We rent camera quadcopters by the day to surveyors and film crews, and they often come back with a broken arm. We want our own frame kit for 7 inch (177.8 mm) propellers; our technicians add motors, electronics and battery.

1. 500 kits a year, at a works cost of about €90 each, screws included.
2. At most 240 g without cameras.
3. With propellers, battery, action camera and antennas off, it fits a case pocket of 320 × 270 mm, 75 mm high.
4. Four motors up to 28 mm across, M3 holes on circles of 16 to 19 mm, each pulling 15 N and turning at up to 25,000 rpm. Propellers at least 5 mm apart.
5. It carries a strapped battery of 7 N, 40 mm high, and an action camera of 1.5 N on the usual two-finger foot with M5 thumb screw.
6. A flight camera, 20 mm wide, with M2 side holes 5.5 mm apart, tilts from level to 30° up. In plan, no propeller enters the middle 100° of its view.
7. Room for controller boards (20 or 30.5 mm square patterns, M3) stacked 20 mm high; a video transmitter (20 or 25.5 mm, M2; 30.5 mm, M3); an 18 × 18 × 6 mm GPS module; video and receiver antennas.
8. A broken arm is changed in the field in ten minutes with hex keys, leaving the controller boards in place. One spare fits left and right.
9. Motor wires chafe. A bare wire must not short through an arm or plate.
10. It lands on grass and gravel. Worn feet come off without tools and without removing motors.
11. The maker is a small sheet-routing, machining and 3D printing shop. It has no moulds, its printers feed only rigid plastics, and one person assembles.

## Design

**What the loads ask**

Each motor lifts 15 N at the end of its arm, so the arms decide strength and stiffness. The battery's 7 N sits on the top plate. Rental use adds the rest: arms break, feet wear, wires chafe.

**Where the motors go**

Propellers of 177.8 mm with an 8 mm gap, of which the arms' lean at full thrust takes about 2 mm, need front and rear motors 185.8 mm apart.

| Layout | Clear view from the lens, in plan | Result |
|---|---|---|
| Square, 186 mm sides | 26° | propellers beside the lens |
| Square, longer nose | 100° | lens 45 mm further forward, where crashes hit |
| Front motors spread to 238 mm | 114° | chosen |

The front arms point 22° ahead of sideways and the rear ones 48° behind. Motors sit at x ±119, y 57.2 and x ±117.8, y −128.6 from the stack's centre. Spreading further would lengthen arms whose bending grows with length cubed.

The action camera stands ahead of the battery. A bridge over the battery would reach 50 + 3 + 40 = 93 mm, above the case's 75 mm. Ahead of it, the clevis tops out at 71.5 mm.

**A sheet that is cheap, light and does not conduct**

The kit holds about 80 cm³ of laminate. Rear arm bending is for 15 N at 144.5 mm from the plates, section 11 × 6 mm.

| Laminate | Kit mass | Bare wire | Rear motor rises |
|---|---|---|---|
| Carbon, 50 GPa | about 230 g | shorts | 1.5 mm |
| Glass-epoxy, 20 GPa | about 257 g | safe | 4 mm |
| Phenolic, 8 GPa | 217 g | safe | 9.5 mm |

Carbon fails on shorts and costs several times as much. Glass-epoxy exceeds 240 g at these thicknesses; 5 mm arms would save 16 g, which still leaves 241 g, and the sheet costs more, on the very pieces that crashes use up. Phenolic remains, and its price suits arms that will be broken. Its flexibility is the price we pay: 15 × 144.5³ / (3 × 8,000 × 198) = 9.5 mm. The arm bears steady thrust: 15 N × 120.5 mm / 66 mm³ = 27 MPa at the narrow end of the root, against roughly 100 MPa.

**An arm that leaves without the boards**

| Root | Changing an arm |
|---|---|
| One-piece cross | replaces everything |
| Arms threaded on the stack screws | boards come out |
| Own screws, plus a wedge | boards stay |

Roots lie between a 3 mm base plate and a 2 mm clamp plate. Each has two M3 screws 18 mm apart. Clearance of 0.2 mm on these alone would let a rear motor swing 0.2 / 18 × 150 = 1.7 mm each way, out of an 8 mm propeller gap. So an aluminium centre key sits between the roots, and on each side a screw draws in a wedge that squeezes both heels against horns of the key. Flanks lie at 25°: 700 N of screw pull gives at most 700 / (2 sin 25°) = 830 N a heel, or 52 MPa on 16 mm².

The stack screws pass through the horns. The arm's socket is open inward and parallel to the flank, so the arm slides out past a stack screw that stays in. Key and wedges are 5.8 mm thick and arms 6 mm, so the plates grip the arms.

A 3 mm brace under each side ties front arm to rear arm.

**Nose and flight camera**

Two milled sides, 6 mm thick, join base plate to top plate and guard the camera. They reach 4 mm ahead of the lens when level, but only 0.4 mm at 30°. A printed mount in each side has a pivot hole and an arc slot of 5.5 mm radius whose ends stop the tilt.

There is no drive. The 8 g camera needs about 0.08 N × 10 mm = 0.8 N mm. The two arc screws, at 100 N each and friction 0.2, hold 2 × 100 × 0.2 × 5.5 = 220 N mm.

**Grip from rigid plastic**

Soft filament is ruled out by the printers, so PETG fittings get their grip from shape: slit sleeves 0.1 mm tight on the tail standoffs, crush ribs on the camera mounts, sprung clips on the side covers. Tip guards push over the motor pads, and a barb on a tongue catches in the pad's centre hole. The tongue runs between the motor screws' heads, so the motor stays on. The guards' feet carry the aircraft.

**Pieces and processes**

Nothing here needs a mould at 500 kits a year.

| Pieces | Material | Process, and what it asks |
|---|---|---|
| Arms 6 mm; base plate and braces 3 mm; clamp and top plates 2 mm | phenolic laminate | routed; rounded inner corners for 2 and 2.5 mm cutters |
| Centre key, 2 wedges, 2 cage sides | aluminium 7075-T6 | milled, drilled in jigs, anodised |
| 6 standoffs, 23 mm | aluminium 6061-T6 | turned, with a 4.6 mm waist for the covers' clips |
| Camera mounts, side covers, tip guards, action camera mount, GPS tray, antenna mounts | PETG | filament printed; springs lie along the layers |
| Battery pad, 3 mm | rubber EPDM | laser cut from adhesive-backed sheet |

Arms have both faces' edges broken, so one shape turned over serves left and right.

**Bought parts**

Forty M3 button-head screws, four M2 camera screws and eighteen M3 press nuts. All screws have a nylon patch, because motors at 25,000 rpm shake at 417 Hz. One 2 mm key fits every M3 screw.

**Wires**

Motor wires follow the arms and enter past the side covers' ends. The camera lead uses a 14.4 mm notch in the clamp plate. The GPS lead has a 7 mm way between the antenna mount's stops, and antenna leads have 3.4 mm bores.

**Assembly and service**

1. Press in the nuts. Build plates and key belly up on a 10 mm pin, stack screws half a turn loose.
2. Slide in each arm and start its root screw. Add the middle standoffs, draw up the wedges, tighten.
3. Fit braces, cage sides with mounts, then the camera.
4. Fit receiver mount, tail standoffs, GPS tray with its module, and antenna mount.
5. Clip on covers. Add top plate, action camera mount, pad and guards.

To change an arm, ease the stack screws half a turn and slacken the wedge. Take out two root and two brace screws, move the motor and tip guard over, and slide the arm out.

**Check against the brief**

| Need | Verdict |
|---|---|
| 1 Volume, cost | No moulds needed. The €90 isn't shown: pieces and bought parts must be costed before release; phenolic sheet, one arm shape for both sides and printed fittings serve it |
| 2 Mass | Met, 217 of 240 g |
| 3 Case | Met, 281 × 237 × 71.5 mm in 320 × 270 × 75 mm |
| 4 Motors | Fit met, with 1 mm from a 28 mm motor to the guard's cap. Strength met for steady thrust, 27 of roughly 100 MPa. Propeller gap met at rest (8 mm) and at full thrust (5.7 mm). Vibration and fatigue to be tested |
| 5 Battery, action camera | Battery met: 8 MPa in the top plate at rest, and at full thrust at most 8 × 60 / (7 + 2.1) = 53 MPa, of roughly 100; printed clevis to be tested |
| 6 Flight camera | Met, 0 to 30°, 114° |
| 7 Electronics | Stack: 22 mm above the nuts, less about 1.5 mm for the battery strap, leaves 20.5 mm for 20; the strap must be measured, and one over 2 mm needs longer standoffs, with cage sides and antenna mount to match. GPS module met, in a pocket of 18.4 × 18.4 × 6.4 mm; both kinds of antenna have mounts. The kit's stack screws suit 30.5 mm boards; 20 mm boards and the transmitter have their holes, but need screws that are not in the kit |
| 8 Arm change | Boards stay and one spare fits both sides: met. Ten minutes to be tested |
| 9 Shorts | Met for arms and plates; standoffs, key and cage still conduct, so motor wires need sleeves where they pass them |
| 10 Feet | Guards are drawn to come off by hand with the motors on, once the tongue is bent down to free its barb; the force this takes isn't shown and must be tried by hand. On gravel, stones over about 10 mm can reach the belly's screw heads, so the buyer must say how coarse it is; landings and wear to be tested |
| 11 Maker | Met, but the pad's laser cutting and the anodising are bought in |

Weak spots, all still open:

- Rear arms rise about 9.5 mm at full thrust and front ones 3 mm. That leans a rear motor by 1.5 × 9.5 / 144.5 = 0.1 rad, so with propellers 25 mm above the arms the gap between front and rear shrinks by 25 × 0.1 × sin 48° = 1.9 mm, and the front motor's lean takes 0.4 mm more. A gap of 6 mm at rest would fall to 3.7 mm, so the rear motors sit 2 mm further back, which leaves 8 − 2.3 = 5.7 mm at full thrust. With 50 g at the tip, a rear arm rings near 30 Hz, so the controller needs a soft tune. If that fails, thicker arms can use the 240 − 217 = 23 g in hand.
- Belly screw heads clear the floor by 12.35 mm, and the loaded arms give 1 to 2 mm of that. Feet 10 mm shorter would save about 7 g but leave only 2.35 mm, within reach of any gravel. A hard landing can still touch: the feet stand about 16 mm outside the motors, where 15 N bends a rear arm by 15 × 160.5³ / (3 × 8,000 × 198) = 13.1 mm, so it takes only about 12.35 / 13.1 × 15 = 14 N on each rear foot. Tall feet also pry harder at the guards; the landing tests must show how coarse a gravel they clear and whether the guards stay on. To take harder landings, the arms must be thicker, or the feet taller by at most the 75 − 71.5 = 3.5 mm that the case leaves.
- PETG neither cushions a crash nor damps the cameras. If footage shakes, their mounts need rubber under them, which isn't in the model yet.
- Changing the GPS module means undoing four tail screws. One rear corner of its tray bears only about 15 N, an estimate to be tested.

design.py (build123d, millimetres) builds the pieces and their assembly, and ends with product, the parts list, where each made piece names the folder of its shop programs. Its other words: bodies: what moves as one, the first standing still; joins: how the copies of a body hold; joints: a tree, each at 0 in the pose drawn; holds_by: the pair that keeps a setting, or hand, or load; stops: copies that meet at the end of a range; order: each copy with the way it comes from, and how far; show: about six seconds of the product at work; carries: the load of its use; yearly: how many are made in a year; spec: the ratings, loads, sizes and flows of such a product. Part 1 of 2:

FILE: design.py
"""Frame kit of a 7 inch FPV quadcopter: x to the right, y to the nose, z up, the origin under the controller stack."""

import math

from build123d import *


# Materials
CARBON = "phenolic laminate"
FILAMENT = "PETG"
ALLOY, STANDOFF_ALLOY, RUBBER = "aluminium 7075-T6", "aluminium 6061-T6", "rubber EPDM"

KIT_GRAMS, CAMERA_GRAMS, MOTOR_RPM, MOTOR_THRUST, BATTERY_WEIGHT, ACTION_CAMERA_WEIGHT = 217, 8, 25000, 15, 7, 1.5

# Fasteners: ISO 7380 M3 and ISO 4762 M2 screws, all with a nylon patch against the motors' shaking, and knurled M3 press nuts
M2, M3, M3_CORE, M3_PITCH = 2, 3, 2.5, 0.5
M2_CLEAR, M3_CLEAR, M3_PRINTED = 2.2, 3.2, 3.4
HEAD_D, HEAD_H, HEAD_RIM, HEAD_FLAT, HEAD_KEY, SOCKET_H, TIP_CHAMFER = 5.7, 1.65, 0.25, 2.6, 2, 1.1, 0.35
NUT_D, NUT_H, NUT_SHANK_H, NUT_HOLE_D = 6, 1, 2, 4.2
NUT_SHANK_D = 4.3  # mean size of a straight knurl, whose crests of 4.5 bite into the laminate
M2_HEAD_D, M2_HEAD_H, M2_KEY, CAMERA_SCREW_L = 3.8, 2, 1.5, 6
SCREW_LENGTHS = {"Cage": 6, "Top": 8, "Mount": 8, "Brace": 10, "Tail": 10, "Wedge": 12, "Root": 12, "Standoff": 16, "Stack": 30}

# Thicknesses and levels
BASE_T, ARM_T, CLAMP_T, TOP_T, BRACE_T, PAD_T, STANDOFF_H = 3, 6, 2, 2, 3, 3, 23
EDGE_BREAK = 0.3
GRIP, RIB_R, SLIT = 0.05, 0.6, 0.6  # how far a printed jaw, rib or seat is drawn into what it holds; a crush rib; a slit that frees a jaw
Z_BASE = 14  # the four feet hold the belly and its screw heads off the floor, clear of stones up to about 10
Z_ARM = Z_BASE + BASE_T
Z_CLAMP = Z_ARM + ARM_T
Z_DECK = Z_CLAMP + CLAMP_T
Z_TOP = Z_DECK + STANDOFF_H
Z_ROOF = Z_TOP + TOP_T
Z_KEY = Z_ARM + ARM_T / 2

# Hole patterns, right-hand side
FRONT_MOTOR, FRONT_SWEEP = (119, 57.2), 22
REAR_MOTOR, REAR_SWEEP = (117.8, -128.6), -48.2
MID_POST, TAIL_POST = (14.3, 26.5), (9.4, -74)
ROOT_BOLT = (18.2, 8.8)
STACK_LARGE, STACK_SMALL = 30.5, 20  # standard flight controller patterns, M3
VTX_Y, VTX_M2_PATTERNS = -51, (20, 25.5)  # standard video transmitter patterns, M2, and STACK_LARGE in M3
WIRE_HOLE_D = 10

# Motor pad, along the arm from the motor's axis: standard M3 patterns of 16 and 19 mm
MOTOR_PATTERNS, MOTOR_BORE = (16, 19), 7.5
PAD_CORNERS = [(-19.5, 5, 25), (-8, 11.2, 4), (-1.5, 10, 8), (7, 11.8, 5), (24, 0, 3.5)]
PAD_WINDOW = [(6.8, 0, 1.4), (12.3, -4.9, 1.4), (18.6, 0, 1.4), (12.3, 4.9, 1.4)]

# Arm roots, for the front right; the rear right has the same butt, mirrored. A wedge between the two squeezes each heel against a horn of the centre key
WEDGE_OUT = 23
WEDGE_ANGLE, WEDGE_IN, WEDGE_HALF = 25, 17.3, 3.9
KEY_HALF, KEY_WING, KEY_WING_HALF, KEY_WAIST, KEY_T = 13.3, 16.3, 3.7, 8, 5.8
HORN_HALF, HORN_L, HORN_R = 3.2, 3.6, 2.5  # round each stack screw, parallel to the wedge's flank
KEY_PLAY, KEY_THREAD_L, KEY_DRILL_L, ROOT_HEEL_X, ROOT_SIDE_X = 0.2, 7, 8.5, 10, 24
FRONT_EDGES = ((25.5, 12.6, 6), (30, 27.8, 20))  # where the shank's two edges turn into the root
REAR_EDGES = ((25.5, 13.4, 10), (35, 41, 30))
ROOT_SHOULDER = (16.5, 31, 6)

# Brace: four holes on one line
BRACE_START, BRACE_ANGLE, BRACE_HOLES = (55.2, 39.6), -80.6, (0, 15, 106.4, 133.1)
BRACE_W, BRACE_END_W, LUG_W, LUG_BLEND = 6, 8, 7.6, 4

# Plates: corners (x, y, radius) of the right half, from tail to nose
BELLY = [(24.6, -14, 15), (24.6, 17, 12)]  # shared by base plate and clamp plate
BASE_TAIL = [(7, -27, 4), (10.5, -31, 3), (17, -31, 4)]
BASE_NOSE = [(8, 75.3, 1.5), (3.5, 70.5, 3)]
BASE_CORNERS = [*BASE_TAIL, *BELLY, (16.2, 35, 15), (16.2, 75.3, 1), *BASE_NOSE]
BASE_SLOTS = [((0, 33), 28, 9), ((6.5, 58), 14.5, 5.6), ((-6.5, 58), 14.5, 5.6)]  # centre, length, width
CLAMP_NOTCH = [(10, 31, 3), (7.2, 24, 5), (7.2, 11.5, 4.5)]  # for the camera's lead
CLAMP_CORNERS = [(3, -74.5, 3), (6, -78.3, 3), (13, -78.3, 4), (14, -72, 4), (19.5, -66.5, 3), (15, -61, 5), (15, -46, 20), (18.2, -36.5, 20), (19.6, -27, 20),
                 *BELLY, (18.3, 31, 4), *CLAMP_NOTCH]
CLAMP_WINDOW = [(2.7, -58, 2), (5.7, -53, 2), (5.7, -45.5, 2)]
TOP_CORNERS = [(0, -70.3, 2), (7, -79, 3.5), (13.6, -77, 3.5), (14.8, -50, 30), (17.4, -28, 10), (17.4, -23, 4), (15.3, -19, 4), (15.3, 8, 6), (17.6, 14, 6),
               (17.6, 35, 50), (16.2, 74.5, 3), (10.5, 74.5, 3), (5.5, 67, 4)]
TOP_WINDOWS = [[(8.7, -70.5, 1.1), (8.7, -52, 1.5), (3, -52, 1.5), (3, -63.5, 1.5)],
               [(5.5, -21, 1.1), (10, -17, 1.5), (10, -5, 1.1), (7, -5, 1.1)],
               [(2.8, -2, 1.2), (9.3, -2, 1.5), (9.3, 17, 3), (6.6, 22.5, 3), (6.8, 29, 2), (2.8, 34.5, 1.1)]]

# Battery pad
BATTERY_CORNERS = [(0, -68.5, 4), (14.8, -47.5, 4), (15.2, -32, 1), (11, -29.5, 2.5), (11, -24, 2.5), (15.2, -21.5, 1), (15.2, -1.5, 4), (5, 14, 4), (0, 17, 3)]
BATTERY_WINDOW = [(4, -13, 1), (7, -17.5, 1.5), (10, -17, 1.5), (10, -4, 4), (4, 7, 0.7)]
BATTERY_CENTRE = [(-3.6, -54, 1), (3.6, -54, 1), (3.6, -28, 1), (-3.6, -20.5, 0.7)]
BATTERY_SLOT_AT, BATTERY_SLOT_L, BATTERY_SLOT_W = (8.5, -41.3), 16.5, 2.6

# Standoff
STANDOFF_D, WAIST_D, COLLAR_H, STANDOFF_CHAMFER = 5.5, 4.6, 4.8, 0.3
STANDOFF_THREAD_L, STANDOFF_DRILL_L = 7.5, 9
RING_PLACES, RING_W, RING_DEPTH = (1.2, 2.6), 0.5, 0.25

# Camera cage: corners (y, z, radius)
CAMERA_W, CAMERA_PLAY, CAGE_T, CAGE_POST_T, CAGE_CHAMFER = 20, 0.2, 6, 3, 0.4
CAGE_IN = CAMERA_W / 2 + CAMERA_PLAY
CAGE_SCREW_X, CAGE_TOP_SCREWS = 13, (58.7, 70.8)
CAGE_FOOT_SCREWS = (65.5, 72)
CAGE_CORNERS = [(62.5, Z_ARM, 1), (76.6, Z_ARM, 1.6), (76.6, 14.3, 0.5), (78.7, 14.3, 1), (90.3, 24.8, 3), (90.3, 35.3, 12), (85, 45.3, 6), (75.7, 50.8, 0.5), (75.7, Z_TOP, 1.6),
                (55, Z_TOP, 1), (55, 43.8, 1), (57, 39.3, 3), (55, 33.3, 8), (58.5, 25.8, 2), (57.5, 22.8, 1)]
CAGE_REAR, CAGE_FRONT, CAGE_SILL, CAGE_CEILING = 63.5, 86.8, 20.3, 43.6  # of the opening
CAGE_OPENING = [(CAGE_REAR, CAGE_SILL, 2.3), (78.5, CAGE_SILL, 3), (CAGE_FRONT, 26.3, 3), (CAGE_FRONT, 35.3, 8), (83, CAGE_CEILING, 3), (CAGE_REAR, CAGE_CEILING, 2.3)]
CAGE_POST_Z, CAGE_POST_L = (24.3, CAGE_CEILING), 10
CAGE_THREAD_L = 5.5
LEDGE_W, LEDGE_T, LEDGE_R = 1.2, 1 + GRIP, 2.3  # round the opening at the inner face: the camera screws draw the mount down on it

# Camera mount, for a standard micro camera 20 mm wide with M2 side holes; one of 19 mm takes a washer on each side
MOUNT_T = 3
MOUNT_PLAY, MOUNT_R, MOUNT_LEAD_IN = 0.2, 3.4, 0.4
MOUNT_RIBS = [(68.7, CAGE_SILL, 90), (76, CAGE_SILL, 90), (CAGE_FRONT, 30.5, 180), (78, CAGE_CEILING, 270), (67, CAGE_CEILING, 270), (CAGE_REAR, 30.5, 0)]  # y, z, way inward
PIVOT, TILT_ARM = (78.5, 35.3), 5.5  # a second screw runs in an arc under the pivot
TILT_RANGE = 30
MOUNT_HOLE = (75, 31.8)
MOUNT_WINDOW = [(67.2, 27.3, 0.5), (74.2, 27.3, 0.5), (67.2, 35, 0.5)]
MOUNT_GROOVE, GROOVE_W, GROOVE_DEPTH = [(67.5, 25), (76, 25), (82, 26.6), (84.5, 30), (84.5, 35.5)], 0.8, 0.4
CAMERA_BACK, CAMERA_FRONT, CAMERA_DROP, CAMERA_THREAD_L, LENS_D, LENS_L = 10.5, 2.2, 4, 4.5, 13, 5.5
CAMERA_SOCKET = (9, 3.5, 3.2)  # for the lead that comes with the buyer's electronics

# Side cover
COVER_X, COVER_WALL, COVER_END, COVER_CORNER, COVER_TOP = 23.3, 1.6, 22.5, 4, 50.4
COVER_NOSE_Y, COVER_NOSE_R = 12, 12
CLIP_H, CLIP_WALL = 12.4, 0.9
CLIP_MOUTH, CLIP_SLIT_W, CLIP_SLIT_L = 4, 0.9, 4
CLIP_WEB = 2 * CLIP_WALL + CLIP_SLIT_W
VENT_Z, VENT_H, VENT_W, VENT_PITCH, VENT_LEAN = 36.8, 10.5, 3.3, 8.7, 6

# Tip guard, along the arm from the motor's axis
GUARD_WALL, GUARD_PLAY, GUARD_CAP, GUARD_EDGE, GUARD_WALL_Z = 1.3, 0.2, 1.4, 0.8, (15.2, 22.4)
GUARD_START, GUARD_MOUTH_W, GUARD_FOOT_START, GUARD_CAP_START = 1, 20.6, 11.5, 15
GUARD_FOOT_Z, GUARD_FOOT_MARGIN = (2.6, 14.4), 0.9  # lower and upper edge of the foot's rim
GUARD_SOLE_TAPER = 45  # from the foot's rim down to the floor
GUARD_TONGUE_W, GUARD_TONGUE_T, GUARD_BARB_H, GUARD_BARB_RAMP = 5, (0.9, 1.6), 0.8, 1.4  # the tongue's thickness at its tip and root
GUARD_LEAD_IN, GUARD_LEAD_L, GUARD_RIB_Y, GUARD_RIB_W, GUARD_RIB_L = 0.7, 1.2, 3, 0.9, 4

# Action camera mount: standard three-prong clevis for an M5 thumb screw
CLEVIS, PRONG_D, PRONG_T, PRONG_GAP, PRONG_ROOT_R, CLEVIS_BORE = (50.5, 64), 15, 3, 3.2, 0.8, 5.3
CLEVIS_BASE_T, CLEVIS_FLANGE_T, CLEVIS_STEP, CLEVIS_SCREW_PITCH, CLEVIS_SPOT_D, CLEVIS_EDGE = 4.4, 1.2, 0.4, 21.4, 6.1, 0.6
CLEVIS_CORNERS = [(0, -16.8, 4.5), (9.3, -8.4, 3), (9.3, 8.4, 3), (0, 16.8, 4.5)]
BOSS_X, BOSS_D, BOSS_EDGE, BOSS_NUT_AF, BOSS_NUT_DEPTH = 11.8, 13, 1, 8.2, 4
BOSS_RIB_AF = 7.8  # three crush ribs keep an ISO 4032 M5 nut of 8 across flats

# GPS tray, for a standard module of 18 x 18 x 6; a thinner one is packed up with its foam tape
GPS_MODULE, GPS_MODULE_T, GPS_POCKET, GPS_WALL, GPS_DEPTH, GPS_FLOOR, GPS_SLOPE = 18, 6, 18.4, 1.3, 9, 1.8, 34
GPS_MOUTH = Location((0, -92.4, 30.2), (GPS_SLOPE, 0, 0))
LIP_L, LIP_W, LIP_R, LIP_RISE = 7.3, 1.8, 0.8, 0.4
GPS_ROOM = GPS_MODULE_T + GPS_POCKET - GPS_MODULE  # between the floor and the lips
GPS_STOP_W, GPS_STOP_T, GPS_STOP_H, GPS_STOP_DROP = 5, 3.5, 3.8, 1.7  # two stops under the antenna mount shut the tray's open front
GPS_LEAD_W, GPS_LEAD_ROOM = 7, 5.6
SLEEVE_D, SLEEVE_LEAD_IN, RING_H = 8.4, 0.4, 5.3
SLEEVE_CRUSH = 0.1  # rings and sleeves together stand so much taller than the standoffs, shared by their three seats
RING_Z = Z_DECK - SLEEVE_CRUSH / 3
SLEEVE_Z, SLEEVE_H = RING_Z + RING_H - SLEEVE_CRUSH / 3, STANDOFF_H - RING_H + SLEEVE_CRUSH
GPS_NECK = [(-84, RING_Z), (-77, RING_Z), (-77, RING_Z + RING_H), (-78.6, RING_Z + RING_H), (-84, 34.6)]  # it carries the side walls down to the rings

# Video antenna mount
ANTENNA_FRONT, TOP_PLATE_ROOM = -78.8, 0.5
ANTENNA_PLAN = [(4.3, -92.5, 3), (13.4, -75.5, 0), TAIL_POST, (6, ANTENNA_FRONT, 0)]
ANTENNA_UNDERSIDE = [(-93, 41.2), (-88, 41.2), (-84.5, 39), (-78, SLEEVE_Z)]
SLEEVE_NOTCH = [(-69, 33.4), (-73, 34.4), (-75.4, 37.2, 1.5), (-75.4, 40, 1.5), (-72.4, 43), (-69, 43)]
SOCKET_AT, SOCKET_LEAN, SOCKET_SPLAY, SOCKET_D, SOCKET_L, SOCKET_EDGE = (8.4, -86, 53), 48, 33, 9, 9, 0.8
SOCKET_BORE, SOCKET_DEPTH = 5.4, 5
SOCKET_LEAD_D = 3.4  # passes a U.FL plug, 2.8 across corners, over which soft filament would stretch
BRIDGE_W, BRIDGE_T, BRIDGE_TOP = 14, 4, 51.8
TUBE_LEAN, TUBE_L = 35, 14
TUBES = [((0, -92.3, 57.3), 6.6, 3.8), ((0, -96, 54.7), 4.6, 2.4)]  # mouth, outside, bore
TIE_HOLE_Z, TIE_HOLE_D = 45.3, 1.2

# Receiver antenna mount: two loops for a T antenna
RECEIVER_NOTCH_L, GUSSET_W, GUSSET_H, GUSSET_T = 7, 4, 3, 1.6
RECEIVER_T, LOOP_X, LOOP_AT, LOOP_D, LOOP_BORE, LOOP_T = 2.4, 12.2, (-85, 18.2), 7, 3.6, 2
LOOP_ROOT = (-80.5, -77.2)

BOTTOM = (Align.CENTER, Align.CENTER, Align.MIN)
TOP = (Align.CENTER, Align.CENTER, Align.MAX)


def outline(corners):
    """A polygon whose corners (x, y, radius) are rounded."""
    points = [c[:2] for c in corners]
    if sum(a[0] * b[1] - a[1] * b[0] for a, b in zip(points, points[1:] + points[:1])) < 0:
        points.reverse()
    with BuildSketch() as shape:
        Polygon(*points, align=None)
        for x, y, *radius in corners:
            if any(radius):
                fillet(shape.vertices().sort_by_distance((x, y, 0))[0], *radius)
    return shape.sketch


def mirrored(corners):
    return [(-x, *rest) for x, *rest in corners]


def symmetric(half):
    """The whole outline from its right half."""
    return outline(half + mirrored([c for c in reversed(half) if c[0]]))


def pair(point):
    return [point, *mirrored([point])]


def four(point):
    return pair(point) + pair((point[0], -point[1]))


def square(side, y=0):
    return [(dx, y + dy) for dx, dy in four((side / 2, side / 2))]


def along(start, angle, distance, aside=0):
    c, s = math.cos(math.radians(angle)), math.sin(math.radians(angle))
    return (start[0] + distance * c - aside * s, start[1] + distance * s + aside * c)


def upright(points, z):
    return [Pos(x, y, z) for x, y in points]


def inverted(points, z):
    return [Location((x, y, z), (180, 0, 0)) for x, y in points]


def sideways(x, y, z):
    """On the right and on the left, with z pointing outward."""
    return [Location((side * x, y, z), (0, side * 90, 0)) for side in (1, -1)]


def arm_places(motor, sweep, z, left_over=False):
    """The right and the left place of what points along an arm."""
    return [Location((*motor, z), sweep), Location((-motor[0], motor[1], z), 180 - sweep) * Rot(180 * left_over, 0, 0)]


def wedge_flank(x):
    return WEDGE_HALF + (x - WEDGE_IN) * math.tan(math.radians(WEDGE_ANGLE))


def horn(distance, aside):
    """A point of the key's front right horn, from the stack screw along the wedge's flank."""
    return along((STACK_LARGE / 2, STACK_LARGE / 2), WEDGE_ANGLE, distance, aside)


def horn_flank(x, aside):
    start = horn(0, aside)
    return (x, start[1] + (x - start[0]) * math.tan(math.radians(WEDGE_ANGLE)))


def rim(part, *ends):
    """The outer edges of the lower (0) and upper (-1) face."""
    return [edge for end in ends for edge in part.faces().sort_by(Axis.Z)[end].outer_wire().edges()]


BRACE_BOLTS = [along(BRACE_START, BRACE_ANGLE, d) for d in BRACE_HOLES]
ALL_BRACE_BOLTS = BRACE_BOLTS + mirrored(BRACE_BOLTS)
POSTS = four(MID_POST) + pair(TAIL_POST)
CAGE_TOP_BOLTS = [p for y in CAGE_TOP_SCREWS for p in pair((CAGE_SCREW_X, y))]
CAGE_FOOT_BOLTS = [p for y in CAGE_FOOT_SCREWS for p in pair((CAGE_SCREW_X, y))]
CLEVIS_BOLTS = [(0, CLEVIS[0] + way * CLEVIS_SCREW_PITCH / 2) for way in (-1, 1)]
PAD_OUTLINE = [(u, -v, r) for u, v, r in PAD_CORNERS[:-1]] + PAD_CORNERS[::-1]


def motor_slots():
    with BuildSketch() as slots:
        with PolarLocations(sum(MOTOR_PATTERNS) / 4, 4, 45):
            SlotCenterToCenter((MOTOR_PATTERNS[1] - MOTOR_PATTERNS[0]) / 2, M3_CLEAR)
    return slots.sketch


def arm_sketch(motor, sweep, edges, lugs):
    """A right-hand arm in its place in the frame: root, shank, brace lugs and motor pad."""
    fore = 1 if sweep > 0 else -1
    butt, heel, end, back = KEY_HALF + KEY_PLAY, KEY_WING_HALF + KEY_PLAY, HORN_L + KEY_PLAY, HORN_HALF + KEY_PLAY
    # The socket bears on the horn's flank that faces the wedge, and is open inward, so that the arm slides off the stack screw
    socket = [(*horn_flank(ROOT_HEEL_X, back), 1.5), (*horn(end, back), HORN_R), (*horn(end, -HORN_HALF), HORN_R), (*horn_flank(butt, -HORN_HALF), 2.5)]
    root = [edges[1], ROOT_SHOULDER, (ROOT_HEEL_X, ROOT_SHOULDER[1], 4), *socket, (butt, heel, 2.5), (WEDGE_IN, WEDGE_HALF, 2), (ROOT_SIDE_X, wedge_flank(ROOT_SIDE_X), 1), edges[0]]
    pad = [(*along(motor, sweep, u, fore * v), r) for u, v, r in PAD_OUTLINE]
    shank = outline([(x, fore * y, r) for x, y, r in root] + pad)
    middle = (Vector(lugs[0]) + Vector(lugs[1])) / 2
    with BuildSketch() as arm:
        add(shank)
        if fore > 0:
            with Locations(*lugs):
                Circle(LUG_W / 2)
        else:
            SlotCenterPoint(middle, lugs[0], LUG_W)
        fillet([v for v in arm.vertices() if v.distance_to(middle) < math.dist(*lugs) and shank.wire().distance_to(v) < 0.001], LUG_BLEND)
        with Locations(Location(motor, sweep)):
            Circle(MOTOR_BORE / 2, mode=Mode.SUBTRACT)
            add(motor_slots(), mode=Mode.SUBTRACT)
            add(outline(PAD_WINDOW), mode=Mode.SUBTRACT)
        with Locations(*lugs, *[(x, fore * y) for x, y in (MID_POST, ROOT_BOLT)]):
            Circle(M3_CLEAR / 2, mode=Mode.SUBTRACT)
    return arm.sketch


def make_arm(motor, sweep, edges, lugs):
    """About its motor's axis and its middle plane, pointing along x; turned over, it is the left arm."""
    with BuildPart() as arm:
        extrude(Location(motor, sweep).inverse() * arm_sketch(motor, sweep, edges, lugs), ARM_T / 2, both=True)
        chamfer(rim(arm, 0, -1), EDGE_BREAK)
    return arm.part


def make_front_arm():
    return make_arm(FRONT_MOTOR, FRONT_SWEEP, FRONT_EDGES, BRACE_BOLTS[:2])


def make_rear_arm():
    return make_arm(REAR_MOTOR, REAR_SWEEP, REAR_EDGES, BRACE_BOLTS[2:])


def make_brace():
    first, second, third, last = BRACE_HOLES
    end, waist = BRACE_END_W / 2, BRACE_W / 2
    side = [(first - end, end, end - 0.1), (second + end, end, 6), (second + 2.5 * end, waist, 12), (third - 2.5 * end, waist, 12), (third - end, end, 6), (last + end, end, end - 0.1)]
    with BuildPart() as brace:
        extrude(outline(side + [(x, -y, r) for x, y, r in reversed(side)]), BRACE_T)
        chamfer(rim(brace, -1), EDGE_BREAK)
        with Locations(*[(d, 0) for d in BRACE_HOLES]):
            Hole(NUT_HOLE_D / 2)
    return brace.part


def make_base_plate():
    """Under the arm roots; it runs forward and carries the cage."""
    with BuildPart() as plate:
        with BuildSketch():
            add(symmetric(BASE_CORNERS))
            for centre, length, width in BASE_SLOTS:
                with Locations(centre):
                    SlotOverall(length, width, 90, mode=Mode.SUBTRACT)
            Circle(WIRE_HOLE_D / 2, mode=Mode.SUBTRACT)
        extrude(amount=BASE_T)
        chamfer(rim(plate, -1), EDGE_BREAK)
        with Locations(*four(MID_POST), *four(ROOT_BOLT), *square(STACK_LARGE), *square(STACK_SMALL), *CAGE_FOOT_BOLTS):
            Hole(M3_CLEAR / 2)
    return plate.part


def make_clamp_plate():
    """Over the arm roots; it runs aft and carries the video transmitter."""
    with BuildPart() as plate:
        with BuildSketch():
            add(symmetric(CLAMP_CORNERS))
            add(symmetric(CLAMP_WINDOW), mode=Mode.SUBTRACT)
            Circle(WIRE_HOLE_D / 2, mode=Mode.SUBTRACT)
        extrude(amount=CLAMP_T)
        chamfer(rim(plate, -1), EDGE_BREAK)
        with Locations(*POSTS, *square(STACK_SMALL), *square(STACK_LARGE, VTX_Y)):
            Hole(M3_CLEAR / 2)
        with Locations(*four(ROOT_BOLT), *square(STACK_LARGE)):
            Hole(NUT_HOLE_D / 2)
        with Locations(*[p for side in VTX_M2_PATTERNS for p in square(side, VTX_Y)]):
            Hole(M2_CLEAR / 2)
    return plate.part


def make_top_plate():
    with BuildPart() as plate:
        with BuildSketch():
            add(symmetric(TOP_CORNERS))
            for window in TOP_WINDOWS:
                add([outline(window), outline(mirrored(window))], mode=Mode.SUBTRACT)
        extrude(amount=TOP_T)
        chamfer(rim(plate, 0, -1), EDGE_BREAK)
        with Locations(*POSTS, *CAGE_TOP_BOLTS):
            Hole(M3_CLEAR / 2)
        with Locations(*CLEVIS_BOLTS):
            Hole(NUT_HOLE_D / 2)
    return plate.part


def make_battery_pad():
    with BuildPart() as pad:
        with BuildSketch():
            add(symmetric(BATTERY_CORNERS))
            add([outline(BATTERY_WINDOW), outline(mirrored(BATTERY_WINDOW)), outline(BATTERY_CENTRE)], mode=Mode.SUBTRACT)
            with Locations(*pair(BATTERY_SLOT_AT)):
                SlotOverall(BATTERY_SLOT_L, BATTERY_SLOT_W, 90, mode=Mode.SUBTRACT)
        extrude(amount=PAD_T)
    return pad.part


def make_centre_key():
    """It lies between the four roots, thinner than they are; the wedge screws draw on its wings, and its horns take the wedges' thrust."""
    ear = STACK_SMALL - KEY_HALF
    quarter = [(KEY_WING, KEY_WING_HALF, 0.5), (KEY_HALF, KEY_WING_HALF, 2.3), (*horn_flank(KEY_HALF, -HORN_HALF), 2.3), (*horn(HORN_L, -HORN_HALF), HORN_R),
               (*horn(HORN_L, HORN_HALF), HORN_R), (*horn_flank(ear, HORN_HALF), 2.5), (ear - 1, KEY_WAIST, 2.5)]
    with BuildPart() as key:
        extrude(symmetric([(x, -y, r) for x, y, r in reversed(quarter)] + quarter), KEY_T / 2, both=True)
        Hole(WIRE_HOLE_D / 2)
        with Locations(*square(STACK_SMALL), *square(STACK_LARGE)):
            Hole(M3_CLEAR / 2)
        with Locations(*sideways(KEY_WING, 0, 0)):
            CounterBoreHole(M3_CORE / 2, M3 / 2, KEY_THREAD_L, KEY_DRILL_L)
    return key.part


def make_root_wedge():
    """Drawn in between a front and a rear root, it seats both on the key; it has 1 of travel to spare."""
    side = [(WEDGE_IN, WEDGE_HALF, 0.5), (WEDGE_OUT, wedge_flank(WEDGE_OUT), 0.5)]
    with BuildPart() as wedge:
        extrude(outline(side + [(x, -y, r) for x, y, r in reversed(side)]), KEY_T / 2, both=True)
        chamfer(rim(wedge, 0, -1), EDGE_BREAK)
        with Locations(Plane.YZ.offset(WEDGE_OUT)):
            Hole(M3_CLEAR / 2)
    return wedge.part


def make_standoff():
    step = (STANDOFF_D - WAIST_D) / 2
    outer, waist = STANDOFF_D / 2, WAIST_D / 2
    half = [(0, STANDOFF_DRILL_L + 0.3 * M3_CORE), (M3_CORE / 2, STANDOFF_DRILL_L), (M3_CORE / 2, STANDOFF_THREAD_L), (M3 / 2, STANDOFF_THREAD_L), (M3 / 2, 0), (outer - STANDOFF_CHAMFER, 0), (outer, STANDOFF_CHAMFER)]
    for z in RING_PLACES:
        half += [(outer, z), (outer - RING_DEPTH, z), (outer - RING_DEPTH, z + RING_W), (outer, z + RING_W)]
    half += [(outer, COLLAR_H), (waist, COLLAR_H + step)]
    with BuildPart() as standoff:
        with BuildSketch(Plane.XZ):
            add(outline(half + [(r, STANDOFF_H - z) for r, z in reversed(half)]))
        revolve(axis=Axis.Z)
    return standoff.part


def cage_window(margin=LEDGE_W, radius=LEDGE_R):
    """The cage's opening less a margin: by default, what the ledge leaves open."""
    with BuildSketch() as window:
        add(outline([corner[:2] for corner in CAGE_OPENING]))
        offset(amount=-margin, kind=Kind.INTERSECTION)
        fillet(window.vertices(), radius)
    return window.sketch


def make_right_cage_side():
    inside = Plane.YZ.offset(CAGE_IN)
    low, high = CAGE_POST_Z
    with BuildPart() as cage:
        with BuildSketch(inside):
            add(outline(CAGE_CORNERS))
            add(cage_window(), mode=Mode.SUBTRACT)
        extrude(amount=CAGE_T)
        with BuildSketch(inside.offset(LEDGE_T)):
            add(outline(CAGE_OPENING))
        extrude(amount=CAGE_T, mode=Mode.SUBTRACT)
        chamfer(cage.faces().sort_by(Axis.X)[-1].edges(), CAGE_CHAMFER)
        # The rear post stands back from the outer face
        with BuildSketch(inside.offset(CAGE_POST_T)):
            with Locations((CAGE_REAR, (low + high) / 2)):
                Rectangle(2 * CAGE_POST_L, high - low)
        extrude(amount=CAGE_T, mode=Mode.SUBTRACT)
        with Locations(*[(CAGE_SCREW_X, y, Z_TOP) for y in CAGE_TOP_SCREWS]):
            Hole(M3 / 2, CAGE_THREAD_L)
        with Locations(*[(CAGE_SCREW_X, y, Z_ARM) for y in CAGE_FOOT_SCREWS]):
            Hole(M3 / 2, CAGE_THREAD_L)
    return cage.part


def make_left_cage_side():
    with BuildPart() as cage:
        add(mirror(make_right_cage_side(), Plane.YZ, mode=Mode.PRIVATE))
    return cage.part


def make_right_camera_mount():
    """Pressed into the cage from outside on six ribs; its boss reaches through to the camera, whose screws clamp the flange on the ledge."""
    inside = Plane.YZ.offset(CAMERA_W / 2)
    seat = CAMERA_PLAY + LEDGE_T - GRIP
    with BuildPart() as mount:
        with BuildSketch(inside):
            add(cage_window(LEDGE_W + MOUNT_PLAY, MOUNT_R))
        extrude(amount=seat)
        chamfer(mount.faces().sort_by(Axis.X)[0].edges(), MOUNT_LEAD_IN)
        with BuildSketch(inside.offset(seat)):
            add(cage_window(MOUNT_PLAY, MOUNT_R))
        extrude(amount=MOUNT_T - seat)
        # Crush ribs, tapered toward the ledge
        with Locations(*[inside.offset(MOUNT_T) * Pos(*along((y, z), way, RIB_R - GRIP)) for y, z, way in MOUNT_RIBS]):
            Cylinder(RIB_R, (MOUNT_T - seat) / 2, align=TOP)
            with Locations((0, 0, (seat - MOUNT_T) / 2)):
                Cone(RIB_R / 2, RIB_R, (MOUNT_T - seat) / 2, align=TOP)
        with BuildLine(mode=Mode.PRIVATE) as swing:
            CenterArc(PIVOT, TILT_ARM, -90, TILT_RANGE)
        with BuildSketch(inside):
            add(outline(MOUNT_WINDOW))
            with Locations(PIVOT, MOUNT_HOLE):
                Circle(M2_CLEAR / 2)
            SlotArc(swing.edge(), M2_CLEAR)
        extrude(amount=MOUNT_T, mode=Mode.SUBTRACT)
        with BuildSketch(inside.offset(MOUNT_T)):
            for start, end in zip(MOUNT_GROOVE, MOUNT_GROOVE[1:]):
                SlotCenterPoint((Vector(start) + Vector(end)) / 2, end, GROOVE_W)
        extrude(amount=-GROOVE_DEPTH, mode=Mode.SUBTRACT)
    return mount.part


def make_left_camera_mount():
    with BuildPart() as mount:
        add(mirror(make_right_camera_mount(), Plane.YZ, mode=Mode.PRIVATE))
    return mount.part


def make_right_side_cover():
    """Its two clips grip the standoffs' waists, and fill them from collar to collar."""
    post_x, post_y = MID_POST
    inner, clip = COVER_X - COVER_WALL, WAIST_D / 2 - GRIP + CLIP_WALL
    low, high = (Z_DECK + (STANDOFF_H + way * CLIP_H) / 2 for way in (-1, 1))
    web = post_x + clip
    half = [(web - CLIP_WEB, post_y), (web, post_y), (web, COVER_END, 0.8), (COVER_X, COVER_END, COVER_CORNER)]
    half_inside = [(inner, COVER_END - COVER_WALL, COVER_CORNER - COVER_WALL), (web - CLIP_WEB, COVER_END - COVER_WALL, CLIP_WEB / 2)]
    wall = half + [(x, -y, *r) for x, y, *r in reversed(half)] + [(x, -y, r) for x, y, r in reversed(half_inside)] + half_inside
    with BuildPart() as cover:
        with BuildSketch(Plane.XY.offset(Z_DECK)):
            add(outline(wall))
            with Locations((post_x, post_y), (post_x, -post_y)):
                Circle(clip)
                Circle(WAIST_D / 2 - GRIP, mode=Mode.SUBTRACT)
                # Mouth of the clip, narrower than the standoff's waist, with a lead-in
                add(outline([(0, CLIP_MOUTH / 2), (-WAIST_D / 3, CLIP_MOUTH / 2), (-clip, clip), (-clip, -clip), (-WAIST_D / 3, -CLIP_MOUTH / 2), (0, -CLIP_MOUTH / 2)]), mode=Mode.SUBTRACT)
            # A slit from the bore into the web puts the outer jaw on a spring leaf
            with Locations(*[(web - CLIP_WEB / 2, way * (post_y - CLIP_SLIT_L / 2)) for way in (1, -1)]):
                SlotCenterToCenter(CLIP_SLIT_L, CLIP_SLIT_W, 90, mode=Mode.SUBTRACT)
        extrude(amount=COVER_TOP - Z_DECK)
        # The end walls narrow to the clips
        with BuildSketch(Plane.XZ):
            add(outline([(0, low), (web, low), (inner, Z_DECK), (COVER_X + 1, Z_DECK), (COVER_X + 1, COVER_TOP), (inner, COVER_TOP), (inner, high + inner - web), (web, high), (0, high)]))
        extrude(amount=2 * post_y, both=True, mode=Mode.INTERSECT)
        with BuildSketch(Plane.YZ):
            add(outline([(0, COVER_TOP), (COVER_NOSE_Y, COVER_TOP, COVER_NOSE_R), (COVER_END, high), (post_y, high), (post_y, COVER_TOP + 1), (0, COVER_TOP + 1)]))
            lean = VENT_H / 2 * math.tan(math.radians(VENT_LEAN))
            with Locations((0, VENT_Z)):
                with GridLocations(VENT_PITCH, 0, 3, 1):
                    add(outline([(side * VENT_W / 2 - up * lean, up * VENT_H / 2, 0.5) for side, up in ((-1, -1), (1, -1), (1, 1), (-1, 1))]))
        extrude(amount=COVER_X, mode=Mode.SUBTRACT)
    return cover.part


def make_left_side_cover():
    with BuildPart() as cover:
        add(mirror(make_right_side_cover(), Plane.YZ, mode=Mode.PRIVATE))
    return cover.part


def guard_outline(margin):
    """The outer half of the motor pad, grown by a margin."""
    with BuildSketch() as plan:
        half = [(GUARD_START, GUARD_MOUTH_W / 2, 0), PAD_CORNERS[-2]]
        add(outline([(u, -v, r) for u, v, r in half] + [PAD_CORNERS[-1]] + half[::-1]))
        offset(amount=margin)
    return plan.sketch


def make_tip_guard():
    """A shoe over the arm's tip, and the foot that the aircraft stands on. All four motor screws pass beside it and seat on the arm."""
    (low, high), (foot_low, foot_high), (thin, thick) = GUARD_WALL_Z, GUARD_FOOT_Z, GUARD_TONGUE_T
    over, reach = Z_CLAMP + GUARD_PLAY, 2 * PAD_CORNERS[-1][0]
    cap, barb, lead_end = over + GUARD_CAP, Z_ARM + GUARD_BARB_H, GUARD_CAP_START + GUARD_LEAD_L
    with BuildPart() as guard:
        with BuildSketch(Plane.XY.offset(low)):
            add(guard_outline(GUARD_PLAY + GUARD_WALL))
        extrude(amount=cap - low)
        fillet(rim(guard, -1), GUARD_EDGE)
        with BuildSketch(Plane.XZ):
            add(outline([(GUARD_START, low), (reach, low), (reach, cap), (GUARD_CAP_START, cap), (GUARD_CAP_START, high), (GUARD_START, high)]))
        extrude(amount=reach, both=True, mode=Mode.INTERSECT)
        # Room for the arm; inboard of the cap the floor is open, so that the walls spring past the pad's widest place
        with BuildPart(mode=Mode.SUBTRACT):
            with BuildSketch():
                add(guard_outline(GUARD_PLAY))
            extrude(amount=cap)
            with BuildSketch(Plane.XZ):
                add(outline([(0, 0), (GUARD_CAP_START, 0), (GUARD_CAP_START, Z_ARM), (reach, Z_ARM), (reach, over), (lead_end, over), (GUARD_CAP_START, over + GUARD_LEAD_IN), (0, cap)]))
            extrude(amount=reach, both=True, mode=Mode.INTERSECT)
        # Two ramped ribs under the cap press the floor up against the arm
        with BuildSketch(*[Plane.XZ.offset(side * GUARD_RIB_Y) for side in (1, -1)]):
            add(outline([(GUARD_CAP_START, over + GUARD_LEAD_IN), (lead_end + GUARD_PLAY, Z_CLAMP - GRIP), (GUARD_CAP_START + GUARD_RIB_L, Z_CLAMP - GRIP), (GUARD_CAP_START + GUARD_RIB_L, over + GUARD_LEAD_IN)]))
        extrude(amount=GUARD_RIB_W / 2, both=True)
        # Foot, parted from the walls by a slit
        with BuildSketch(Plane.XY.offset(foot_low)) as foot:
            add(guard_outline(GUARD_FOOT_MARGIN))
            split(bisect_by=Plane.YZ.offset(GUARD_FOOT_START))
        extrude(amount=low - foot_low)
        extrude(foot.sketch, -foot_low, taper=GUARD_SOLE_TAPER)
        with Locations((GUARD_CAP_START, 0, foot_high)):
            Box(GUARD_CAP_START, reach, low - foot_high, align=(Align.MAX, Align.CENTER, Align.MIN), mode=Mode.SUBTRACT)
        # A tapered tongue between the motor screws' heads; its barb, ramped in front and at both sides, springs into the pad's centre hole
        with BuildPart():
            with BuildSketch(Plane.XY.offset(Z_ARM)):
                Circle(MOTOR_BORE / 2 - GUARD_PLAY)
            extrude(amount=GUARD_BARB_H)
            with BuildSketch(Plane.YZ):
                add(symmetric([(GUARD_TONGUE_W / 2, Z_ARM), (GUARD_TONGUE_W / 2 - GUARD_BARB_H, barb)]))
            extrude(amount=reach, mode=Mode.INTERSECT)
            with BuildSketch(Plane.XZ):
                add(outline([(GUARD_START, Z_ARM), (GUARD_START + GUARD_BARB_RAMP, barb), (reach, barb), (reach, Z_ARM)]))
            extrude(amount=reach, both=True, mode=Mode.INTERSECT)
            with BuildSketch(Plane.XZ):
                add(outline([(GUARD_START, Z_ARM), (GUARD_START, Z_ARM - thin), (GUARD_CAP_START, Z_ARM - thick), (GUARD_CAP_START, Z_ARM)]))
            extrude(amount=GUARD_TONGUE_W / 2, both=True)
    return guard.part


def make_action_camera_mount():
    """About the middle of its base."""
    height = CLEVIS[1] - Z_ROOF
    half = 1.5 * PRONG_T + PRONG_GAP
    with BuildPart() as mount:
        extrude(symmetric(CLEVIS_CORNERS), CLEVIS_FLANGE_T)
        with BuildSketch():
            add(symmetric(CLEVIS_CORNERS))
            offset(amount=-CLEVIS_STEP)
        extrude(amount=CLEVIS_BASE_T)
        chamfer(rim(mount, -1), EDGE_BREAK)
        with BuildPart(mode=Mode.PRIVATE) as prong:
            with BuildSketch(Plane.YZ):
                with Locations((0, height)):
                    Circle(PRONG_D / 2)
                    Rectangle(PRONG_D, height, align=(Align.CENTER, Align.MAX))
            extrude(amount=PRONG_T / 2, both=True)
            fillet([edge for edge in prong.edges() if edge.center().Z > 1 and abs(edge.center().X) > 1], CLEVIS_EDGE)
        with GridLocations(PRONG_T + PRONG_GAP, 0, 3, 1):
            add(prong.part)
        deck = mount.faces().filter_by_position(Axis.Z, CLEVIS_BASE_T - 0.01, CLEVIS_BASE_T + 0.01).filter_by(Plane.XY)[0]
        fillet([edge for wire in deck.inner_wires() for edge in wire.edges()], PRONG_ROOT_R)
        with Locations(Plane.YZ.offset(half) * Pos(0, height)):
            Cone(PRONG_D / 2 - CLEVIS_EDGE - 0.1, BOSS_D / 2, BOSS_X - half, align=BOTTOM)
        fillet(mount.faces().sort_by(Axis.X)[-1].edges(), BOSS_EDGE)
        nut_seat = Plane.YZ.offset(BOSS_X - BOSS_NUT_DEPTH) * Pos(0, height)
        with BuildSketch(nut_seat):
            RegularPolygon(BOSS_NUT_AF / 2, 6, major_radius=False, rotation=90)
        extrude(amount=BOSS_NUT_DEPTH, mode=Mode.SUBTRACT)
        # Crush ribs on every other flat, tapered toward the mouth
        with Locations(nut_seat), PolarLocations(BOSS_RIB_AF / 2 + RIB_R, 3):
            Cylinder(RIB_R, BOSS_NUT_DEPTH / 2, align=BOTTOM)
            with Locations((0, 0, BOSS_NUT_DEPTH / 2)):
                Cone(RIB_R, RIB_R / 2, BOSS_EDGE, align=BOTTOM)
        with Locations(Plane.YZ * Pos(0, height)):
            Hole(CLEVIS_BORE / 2)
        with Locations(*[(x, y - CLEVIS[0], CLEVIS_BASE_T) for x, y in CLEVIS_BOLTS]):
            Hole(M3_PRINTED / 2)
            Cylinder(CLEVIS_SPOT_D / 2, PRONG_ROOT_R, align=BOTTOM, mode=Mode.SUBTRACT)
    return mount.part


def sleeve_bore(height):
    """What is cut from a sleeve on a tail standoff, from its lower end: a bore that grips the collar, its lead-in, and a slit at the front"""
    bore = STANDOFF_D / 2 - GRIP
    with BuildPart() as cut:
        Cylinder(bore, height, align=BOTTOM)
        Cone(bore + SLEEVE_LEAD_IN, bore, SLEEVE_LEAD_IN, align=BOTTOM)
        Box(SLIT, SLEEVE_D, height, align=(Align.CENTER, Align.MIN, Align.MIN))
    return cut.part


def make_gps_tray():
    """About the middle of its mouth; the rings lean, so that they stand upright in the frame."""
    level, side = GPS_MOUTH.inverse(), GPS_POCKET + 2 * GPS_WALL
    floor = GPS_FLOOR - GPS_DEPTH
    with BuildPart() as tray:
        with BuildSketch():
            RectangleRounded(side, side, GPS_WALL)
        extrude(amount=-GPS_DEPTH)
        with BuildSketch(Plane(level * Plane.YZ.location)):
            add(outline(GPS_NECK))
        extrude(amount=side / 2, both=True)
        with Locations(*[level * place for place in upright(pair(TAIL_POST), RING_Z)]):
            Cylinder(SLEEVE_D / 2, RING_H, align=BOTTOM)
            add(sleeve_bore(RING_H), mode=Mode.SUBTRACT)
        # The pocket is open at the front: the module slides in there before the tray goes on its standoffs
        with Locations((0, -GPS_POCKET / 2)):
            Box(GPS_POCKET, 2 * side, -floor, align=(Align.CENTER, Align.MIN, Align.MAX), mode=Mode.SUBTRACT)
        # Three lips keep the module down
        nose = -GPS_WALL - LIP_W
        with BuildSketch(Plane.XY.offset(floor + GPS_ROOM)):
            with PolarLocations(side / 2, 3, 180, 270):
                add(outline([(0, -LIP_L / 2), (0, LIP_L / 2), (nose, LIP_L / 2, LIP_R), (nose, -LIP_L / 2, LIP_R)]))
        extrude(amount=LIP_RISE - floor - GPS_ROOM)
    return tray.part


def make_video_antenna_mount():
    """Its slit sleeves grip the standoffs' upper collars, and the top plate clamps them down on the GPS tray's rings."""
    low, high = SLEEVE_Z, Z_TOP - TOP_PLATE_ROOM
    (rear, _), *_ = ANTENNA_UNDERSIDE
    lean, splay, tube_lean = (math.radians(a) for a in (SOCKET_LEAN, SOCKET_SPLAY, TUBE_LEAN))
    socket_way = (math.sin(lean) * math.sin(splay), -math.sin(lean) * math.cos(splay), math.cos(lean))
    sockets = [Plane(at, z_dir=way) for at, way in zip(pair(SOCKET_AT), pair(socket_way))]
    tubes = [(Plane(at, z_dir=(0, -math.sin(tube_lean), math.cos(tube_lean))), d, bore) for at, d, bore in TUBES]
    with BuildPart() as mount:
        with BuildSketch(Plane.XY.offset(low)):
            add(symmetric(ANTENNA_PLAN))
        extrude(amount=high - low)
        with Locations((0, ANTENNA_FRONT, BRIDGE_TOP)):
            Box(BRIDGE_W, BRIDGE_T, BRIDGE_TOP - high, align=(Align.CENTER, Align.MAX, Align.MAX))
        with BuildPart(mode=Mode.PRIVATE) as socket:
            Cylinder(SOCKET_D / 2, SOCKET_L, align=TOP)
            fillet(rim(socket, -1), SOCKET_EDGE)
        with Locations(*sockets):
            add(socket.part)
        for mouth, d, _ in tubes:
            with Locations(mouth):
                Cylinder(d / 2, TUBE_L, align=TOP)
        # Room for the GPS tray below and the top plate above
        with BuildSketch(Plane.YZ):
            add(outline([*ANTENNA_UNDERSIDE, (rear, low)]))
            with Locations((ANTENNA_FRONT - TOP_PLATE_ROOM, high)):
                Rectangle(SOCKET_D, SOCKET_D, align=(Align.MIN, Align.MIN))
        extrude(amount=STANDOFF_H, both=True, mode=Mode.SUBTRACT)
        # Stops for the GPS module, one on each side of its lead
        with Locations(GPS_MOUTH * Pos(0, GPS_POCKET / 2, -GPS_STOP_DROP)), GridLocations(GPS_LEAD_W + GPS_STOP_W, 0, 2, 1):
            Box(GPS_STOP_W, GPS_STOP_T, GPS_STOP_H, align=(Align.CENTER, Align.MIN, Align.MAX))
        with Locations((0, ANTENNA_FRONT, low)):
            Box(2 * ANTENNA_PLAN[-1][0], SOCKET_D, high - low, align=(Align.CENTER, Align.MIN, Align.MIN), mode=Mode.SUBTRACT)
        # Way for the GPS lead and its plug
        with Locations((0, ANTENNA_FRONT, low)):
            Box(GPS_LEAD_W, SOCKET_D, GPS_LEAD_ROOM, align=BOTTOM, mode=Mode.SUBTRACT)
        with Locations(*upright(pair(TAIL_POST), low)):
            Cylinder(SLEEVE_D / 2, SLEEVE_H, align=BOTTOM)
            add(sleeve_bore(SLEEVE_H), mode=Mode.SUBTRACT)
        with BuildSketch(Plane.YZ):
            add(outline(SLEEVE_NOTCH))
        extrude(amount=STANDOFF_H, both=True, mode=Mode.SUBTRACT)
        with Locations(*sockets):
            CounterBoreHole(SOCKET_LEAD_D / 2, SOCKET_BORE / 2, SOCKET_DEPTH, TUBE_L)
        for mouth, _, bore in tubes:
            with Locations(mouth):
                Cylinder(bore / 2, 2 * TUBE_L, align=TOP, mode=Mode.SUBTRACT)
        with Locations(Plane.XZ.offset(-rear) * Pos(0, TIE_HOLE_Z)):
            Cylinder(TIE_HOLE_D / 2, SOCKET_DEPTH, align=TOP, mode=Mode.SUBTRACT)
    return mount.part

def make_receiver_antenna_mount():
    rear, front = LOOP_ROOT
    under = Z_CLAMP - RECEIVER_T
    with BuildPart() as mount:
        with BuildSketch(Plane.XY.offset(under)):
            with Locations((0, (rear + TAIL_POST[1] + SLEEVE_D / 2) / 2)):
                RectangleRounded(2 * LOOP_X + LOOP_T, TAIL_POST[1] + SLEEVE_D / 2 - rear, 1)
            with Locations((0, TAIL_POST[1] + SLEEVE_D / 2)):
                RectangleRounded(2 * TAIL_POST[0] - SLEEVE_D, 2 * RECEIVER_NOTCH_L, 3, mode=Mode.SUBTRACT)
            with Locations(*pair(TAIL_POST)):
                Circle(M3_PRINTED / 2, mode=Mode.SUBTRACT)
        extrude(amount=RECEIVER_T)
        for x in (-LOOP_X, LOOP_X):
            with BuildSketch(Plane.YZ.offset(x)):
                add(outline([(rear, Z_CLAMP), along(LOOP_AT, 120, LOOP_D / 2 - 0.3), along(LOOP_AT, -45, LOOP_D / 2 - 0.3), (front, under), (front, Z_CLAMP)]))
                with Locations(LOOP_AT):
                    Circle(LOOP_D / 2)
                    Circle(LOOP_BORE / 2, mode=Mode.SUBTRACT)
            extrude(amount=LOOP_T / 2, both=True)
        # A gusset inside each leg
        leg = LOOP_X - LOOP_T / 2
        gusset = [(leg, under), (leg - GUSSET_W, under), (leg, under - GUSSET_H)]
        with BuildSketch(Plane.XZ.offset(-rear)):
            add([outline(gusset), outline(mirrored(gusset))])
        extrude(amount=-GUSSET_T)
    return mount.part


def make_screw(length):
    with BuildPart() as screw:
        with BuildSketch(Plane.XZ):
            with BuildLine():
                Polyline((HEAD_FLAT / 2, HEAD_H), (0, HEAD_H), (0, -length), (M3 / 2 - TIP_CHAMFER, -length), (M3 / 2, TIP_CHAMFER - length), (M3 / 2, 0), (HEAD_D / 2, 0), (HEAD_D / 2, HEAD_RIM))
                RadiusArc((HEAD_D / 2, HEAD_RIM), (HEAD_FLAT / 2, HEAD_H), -M3)
            make_face()
        revolve(axis=Axis.Z)
        with BuildSketch(Plane.XY.offset(HEAD_H)):
            RegularPolygon(HEAD_KEY / 2, 6, major_radius=False)
        extrude(amount=-SOCKET_H, mode=Mode.SUBTRACT)
    return screw.part


def make_camera_screw():
    with BuildPart() as screw:
        Cylinder(M2_HEAD_D / 2, M2_HEAD_H, align=BOTTOM)
        Cylinder(M2 / 2, CAMERA_SCREW_L, align=TOP)
        with BuildSketch(Plane.XY.offset(M2_HEAD_H)):
            RegularPolygon(M2_KEY / 2, 6, major_radius=False)
        extrude(amount=-SOCKET_H, mode=Mode.SUBTRACT)
    return screw.part


def make_press_nut():
    with BuildPart() as nut:
        Cylinder(NUT_D / 2, NUT_H, align=BOTTOM)
        Cylinder(NUT_SHANK_D / 2, NUT_SHANK_H, align=TOP)
        Hole(M3 / 2)
    return nut.part


def make_flight_camera():
    # The buyer's micro camera, about its tilt axis; it is no part of the kit
    with BuildPart() as camera:
        with Locations(Plane.XZ.offset(-CAMERA_FRONT) * Pos(0, -CAMERA_DROP)):
            Box(CAMERA_W, CAMERA_W, CAMERA_BACK + CAMERA_FRONT, align=BOTTOM)
            fillet(camera.edges().filter_by(Axis.Y), 1.5)
            Cylinder(LENS_D / 2, LENS_L, align=TOP)
        chamfer(camera.faces().sort_by(Axis.Y)[-1].edges(), 1)
        with Locations((0, -CAMERA_BACK, -CAMERA_DROP)):
            Box(*CAMERA_SOCKET, align=(Align.CENTER, Align.MIN, Align.MAX), mode=Mode.SUBTRACT)
        with Locations(*sideways(CAMERA_W / 2, 0, 0), *sideways(CAMERA_W / 2, 0, -TILT_ARM)):
            Hole(M2 / 2, CAMERA_THREAD_L)
    return camera.part


if __name__ == "__main__":
    front_arm, rear_arm, brace, wedge, standoff, guard = make_front_arm(), make_rear_arm(), make_brace(), make_root_wedge(), make_standoff(), make_tip_guard()
    nut, camera_screw = make_press_nut(), make_camera_screw()
    screw = {use: make_screw(length) for use, length in SCREW_LENGTHS.items()}
    assembly = Compound(children=[
        Pos(0, 0, Z_BASE) * make_base_plate(),  # Base plate-1
        Pos(0, 0, Z_CLAMP) * make_clamp_plate(),  # Clamp plate-1
        Pos(0, 0, Z_TOP) * make_top_plate(),  # Top plate-1
        *[place * front_arm for place in arm_places(FRONT_MOTOR, FRONT_SWEEP, Z_KEY, True)],  # Front arm
        *[place * rear_arm for place in arm_places(REAR_MOTOR, REAR_SWEEP, Z_KEY, True)],  # Rear arm
        *[place * brace for place in arm_places(BRACE_START, BRACE_ANGLE, Z_ARM - BRACE_T)],  # Brace
        Pos(0, 0, Z_KEY) * make_centre_key(),  # Centre key-1
        *[Location((0, 0, Z_KEY), turn) * wedge for turn in (0, 180)],  # Root wedge
        *[place * standoff for place in upright(POSTS, Z_DECK)],  # Standoff
        make_right_cage_side(),  # Right cage side-1
        make_left_cage_side(),  # Left cage side-1
        make_right_camera_mount(),  # Right camera mount-1
        make_left_camera_mount(),  # Left camera mount-1
        make_right_side_cover(),  # Right side cover-1
        make_left_side_cover(),  # Left side cover-1
        *[place * guard for place in arm_places(FRONT_MOTOR, FRONT_SWEEP, 0) + arm_places(REAR_MOTOR, REAR_SWEEP, 0)],  # Tip guard
        Pos(0, CLEVIS[0], Z_ROOF) * make_action_camera_mount(),  # Action camera mount-1
        GPS_MOUTH * make_gps_tray(),  # GPS tray-1
        make_video_antenna_mount(),  # Video antenna mount-1
        make_receiver_antenna_mount(),  # Receiver antenna mount-1
        Pos(0, 0, Z_ROOF) * make_battery_pad(),  # Battery pad-1
        *[place * nut for place in upright(four(ROOT_BOLT) + square(STACK_LARGE), Z_DECK)],  # Clamp nut
        *[place * nut for place in inverted(ALL_BRACE_BOLTS, Z_ARM - BRACE_T)],  # Brace nut
        *[place * nut for place in inverted(CLEVIS_BOLTS, Z_TOP)],  # Top nut
        *[place * screw["Root"] for place in inverted(four(ROOT_BOLT), Z_BASE)],  # Root screw
        *[place * screw["Standoff"] for place in inverted(four(MID_POST), Z_BASE)],  # Standoff screw
        *[place * screw["Stack"] for place in inverted(square(STACK_LARGE), Z_BASE)],  # Stack screw
        *[place * screw["Brace"] for place in upright(ALL_BRACE_BOLTS, Z_CLAMP)],  # Brace screw
        *[place * screw["Wedge"] for place in sideways(WEDGE_OUT, 0, Z_KEY)],  # Wedge screw
        *[place * screw["Tail"] for place in inverted(pair(TAIL_POST), Z_CLAMP - RECEIVER_T)],  # Tail screw
        *[place * screw["Mount"] for place in upright(CLEVIS_BOLTS, Z_ROOF + CLEVIS_BASE_T)],  # Mount screw
        *[place * screw["Top"] for place in upright(POSTS, Z_ROOF)],  # Top screw
        *[place * screw["Cage"] for place in inverted(CAGE_FOOT_BOLTS, Z_BASE) + upright(CAGE_TOP_BOLTS, Z_ROOF)],  # Cage screw
        Pos(0, *PIVOT) * make_flight_camera(),  # Flight camera-1
        *[place * camera_screw for place in sideways(CAMERA_W / 2 + MOUNT_T, *PIVOT) + sideways(CAMERA_W / 2 + MOUNT_T, PIVOT[0], PIVOT[1] - TILT_ARM)],  # Camera screw
    ])


def copies(name, count, first=1):
    return [f"{name}-{k}" for k in range(first, first + count)]


def made(name, material, finish, **more):
    return {name: {"folder": name.lower().replace(" ", "_"), "material": material, "finish": finish, **more}}


def thread(start, end, d, pitch):
    return {"male": False, "d": d, "pitch": pitch, "from": start, "to": end}


def pressed(nuts, plate):
    return [[nut, plate, "press"] for nut in nuts]


def put(names, way, travel=40):
    return {"put": [names] if isinstance(names, str) else names, "from": way, "travel": travel}


UP, DOWN, RIGHT, LEFT, AHEAD = [0, 0, 1], [0, 0, -1], [1, 0, 0], [-1, 0, 0], [0, 1, 0]
ARMS = copies("Front arm", 2) + copies("Rear arm", 2)
GUARD_WAYS = [[side * math.cos(math.radians(sweep)), math.sin(math.radians(sweep)), 0] for sweep in (FRONT_SWEEP, REAR_SWEEP) for side in (1, -1)]
ROOT_WAYS = [[side * math.cos(math.radians(WEDGE_ANGLE)), fore * math.sin(math.radians(WEDGE_ANGLE)), 0] for fore in (1, -1) for side in (1, -1)]
MATT_CARBON, MATT_PRINT, GREY_ANODISE, BLACK_ANODISE = "#3c3c40 plastic", "#2b2d33 plastic", "#565a64 anodised", "#1e1e22 anodised"

product = {
    "name": "7 inch FPV quadcopter frame kit",
    "yearly": 500,
    "pieces": {
        **made("Base plate", CARBON, MATT_CARBON),
        **made("Clamp plate", CARBON, MATT_CARBON),
        **made("Top plate", CARBON, MATT_CARBON),
        **made("Front arm", CARBON, MATT_CARBON),
        **made("Rear arm", CARBON, MATT_CARBON),
        **made("Brace", CARBON, MATT_CARBON),
        **made("Centre key", ALLOY, GREY_ANODISE),
        **made("Root wedge", ALLOY, GREY_ANODISE),
        **made("Standoff", STANDOFF_ALLOY, BLACK_ANODISE),
        **made("Right cage side", ALLOY, GREY_ANODISE),
        **made("Left cage side", ALLOY, GREY_ANODISE),
        **made("Right camera mount", FILAMENT, MATT_PRINT),
        **made("Left camera mount", FILAMENT, MATT_PRINT),
        **made("Right side cover", FILAMENT, MATT_PRINT),
        **made("Left side cover", FILAMENT, MATT_PRINT),
        **made("Tip guard", FILAMENT, MATT_PRINT),
        **made("Action camera mount", FILAMENT, MATT_PRINT),
        **made("GPS tray", FILAMENT, MATT_PRINT),
        **made("Video antenna mount", FILAMENT, MATT_PRINT),
        **made("Receiver antenna mount", FILAMENT, MATT_PRINT),
        **made("Battery pad", RUBBER, "black rubber"),
        **{f"{use} nut": {"bought": "knurled press nut M3", "material": "free-cutting steel 11SMnPb30", "finish": "zinc steel",
                          "threads": [thread([0, 0, NUT_H], [0, 0, -NUT_SHANK_H], M3, M3_PITCH)]} for use in ("Clamp", "Brace", "Top")},
        **{f"{use} screw": {"bought": f"ISO7380 M3x{length} nylon patch", "finish": "blackened steel"} for use, length in SCREW_LENGTHS.items()},
        "Camera screw": {"bought": f"ISO4762 M2x{CAMERA_SCREW_L} nylon patch", "finish": "blackened steel"},
        "Flight camera": {"bought": "micro FPV camera 20 mm", "finish": "black plastic", "grams": CAMERA_GRAMS,
                          "threads": [thread([side * CAMERA_W / 2, 0, z], [side * (CAMERA_W / 2 - CAMERA_THREAD_L), 0, z], M2, 0.4) for side in (1, -1) for z in (0, -TILT_ARM)]},
    },
    "bodies": {"frame": [], "camera": ["Flight camera-1", *copies("Camera screw", 4)]},
    "joints": [{"name": "camera tilt", "type": "hinge", "on": "frame", "moves": "camera", "at": [0, *PIVOT], "axis": RIGHT, "range": [0, TILT_RANGE],
                "holds_by": ["Camera screw-1", "Right camera mount-1"]}],  # all four screws clamp, on both mounts
    "stops": [{"joint": "camera tilt", "at": angle, "between": ["Camera screw-3", "Right camera mount-1"]} for angle in (0, TILT_RANGE)],
    "joins": [
        *pressed(copies("Clamp nut", 8), "Clamp plate-1"),
        *pressed(copies("Brace nut", 4), "Brace-1"),
        *pressed(copies("Brace nut", 4, 5), "Brace-2"),
        *pressed(copies("Top nut", 2), "Top plate-1"),
        ["Battery pad-1", "Top plate-1", "glue"],  # by its adhesive backing
        ["Right camera mount-1", "Right cage side-1", "press"],
        ["Left camera mount-1", "Left cage side-1", "press"],
        *[[fitting, f"Standoff-{k}", "press"] for fitting in ("GPS tray-1", "Video antenna mount-1") for k in (5, 6)],
        *[[guard, arm, "snap"] for guard, arm in zip(copies("Tip guard", 4), ARMS)],
        *[["Right side cover-1", f"Standoff-{k}", "snap"] for k in (1, 3)],
        *[["Left side cover-1", f"Standoff-{k}", "snap"] for k in (2, 4)],
    ],
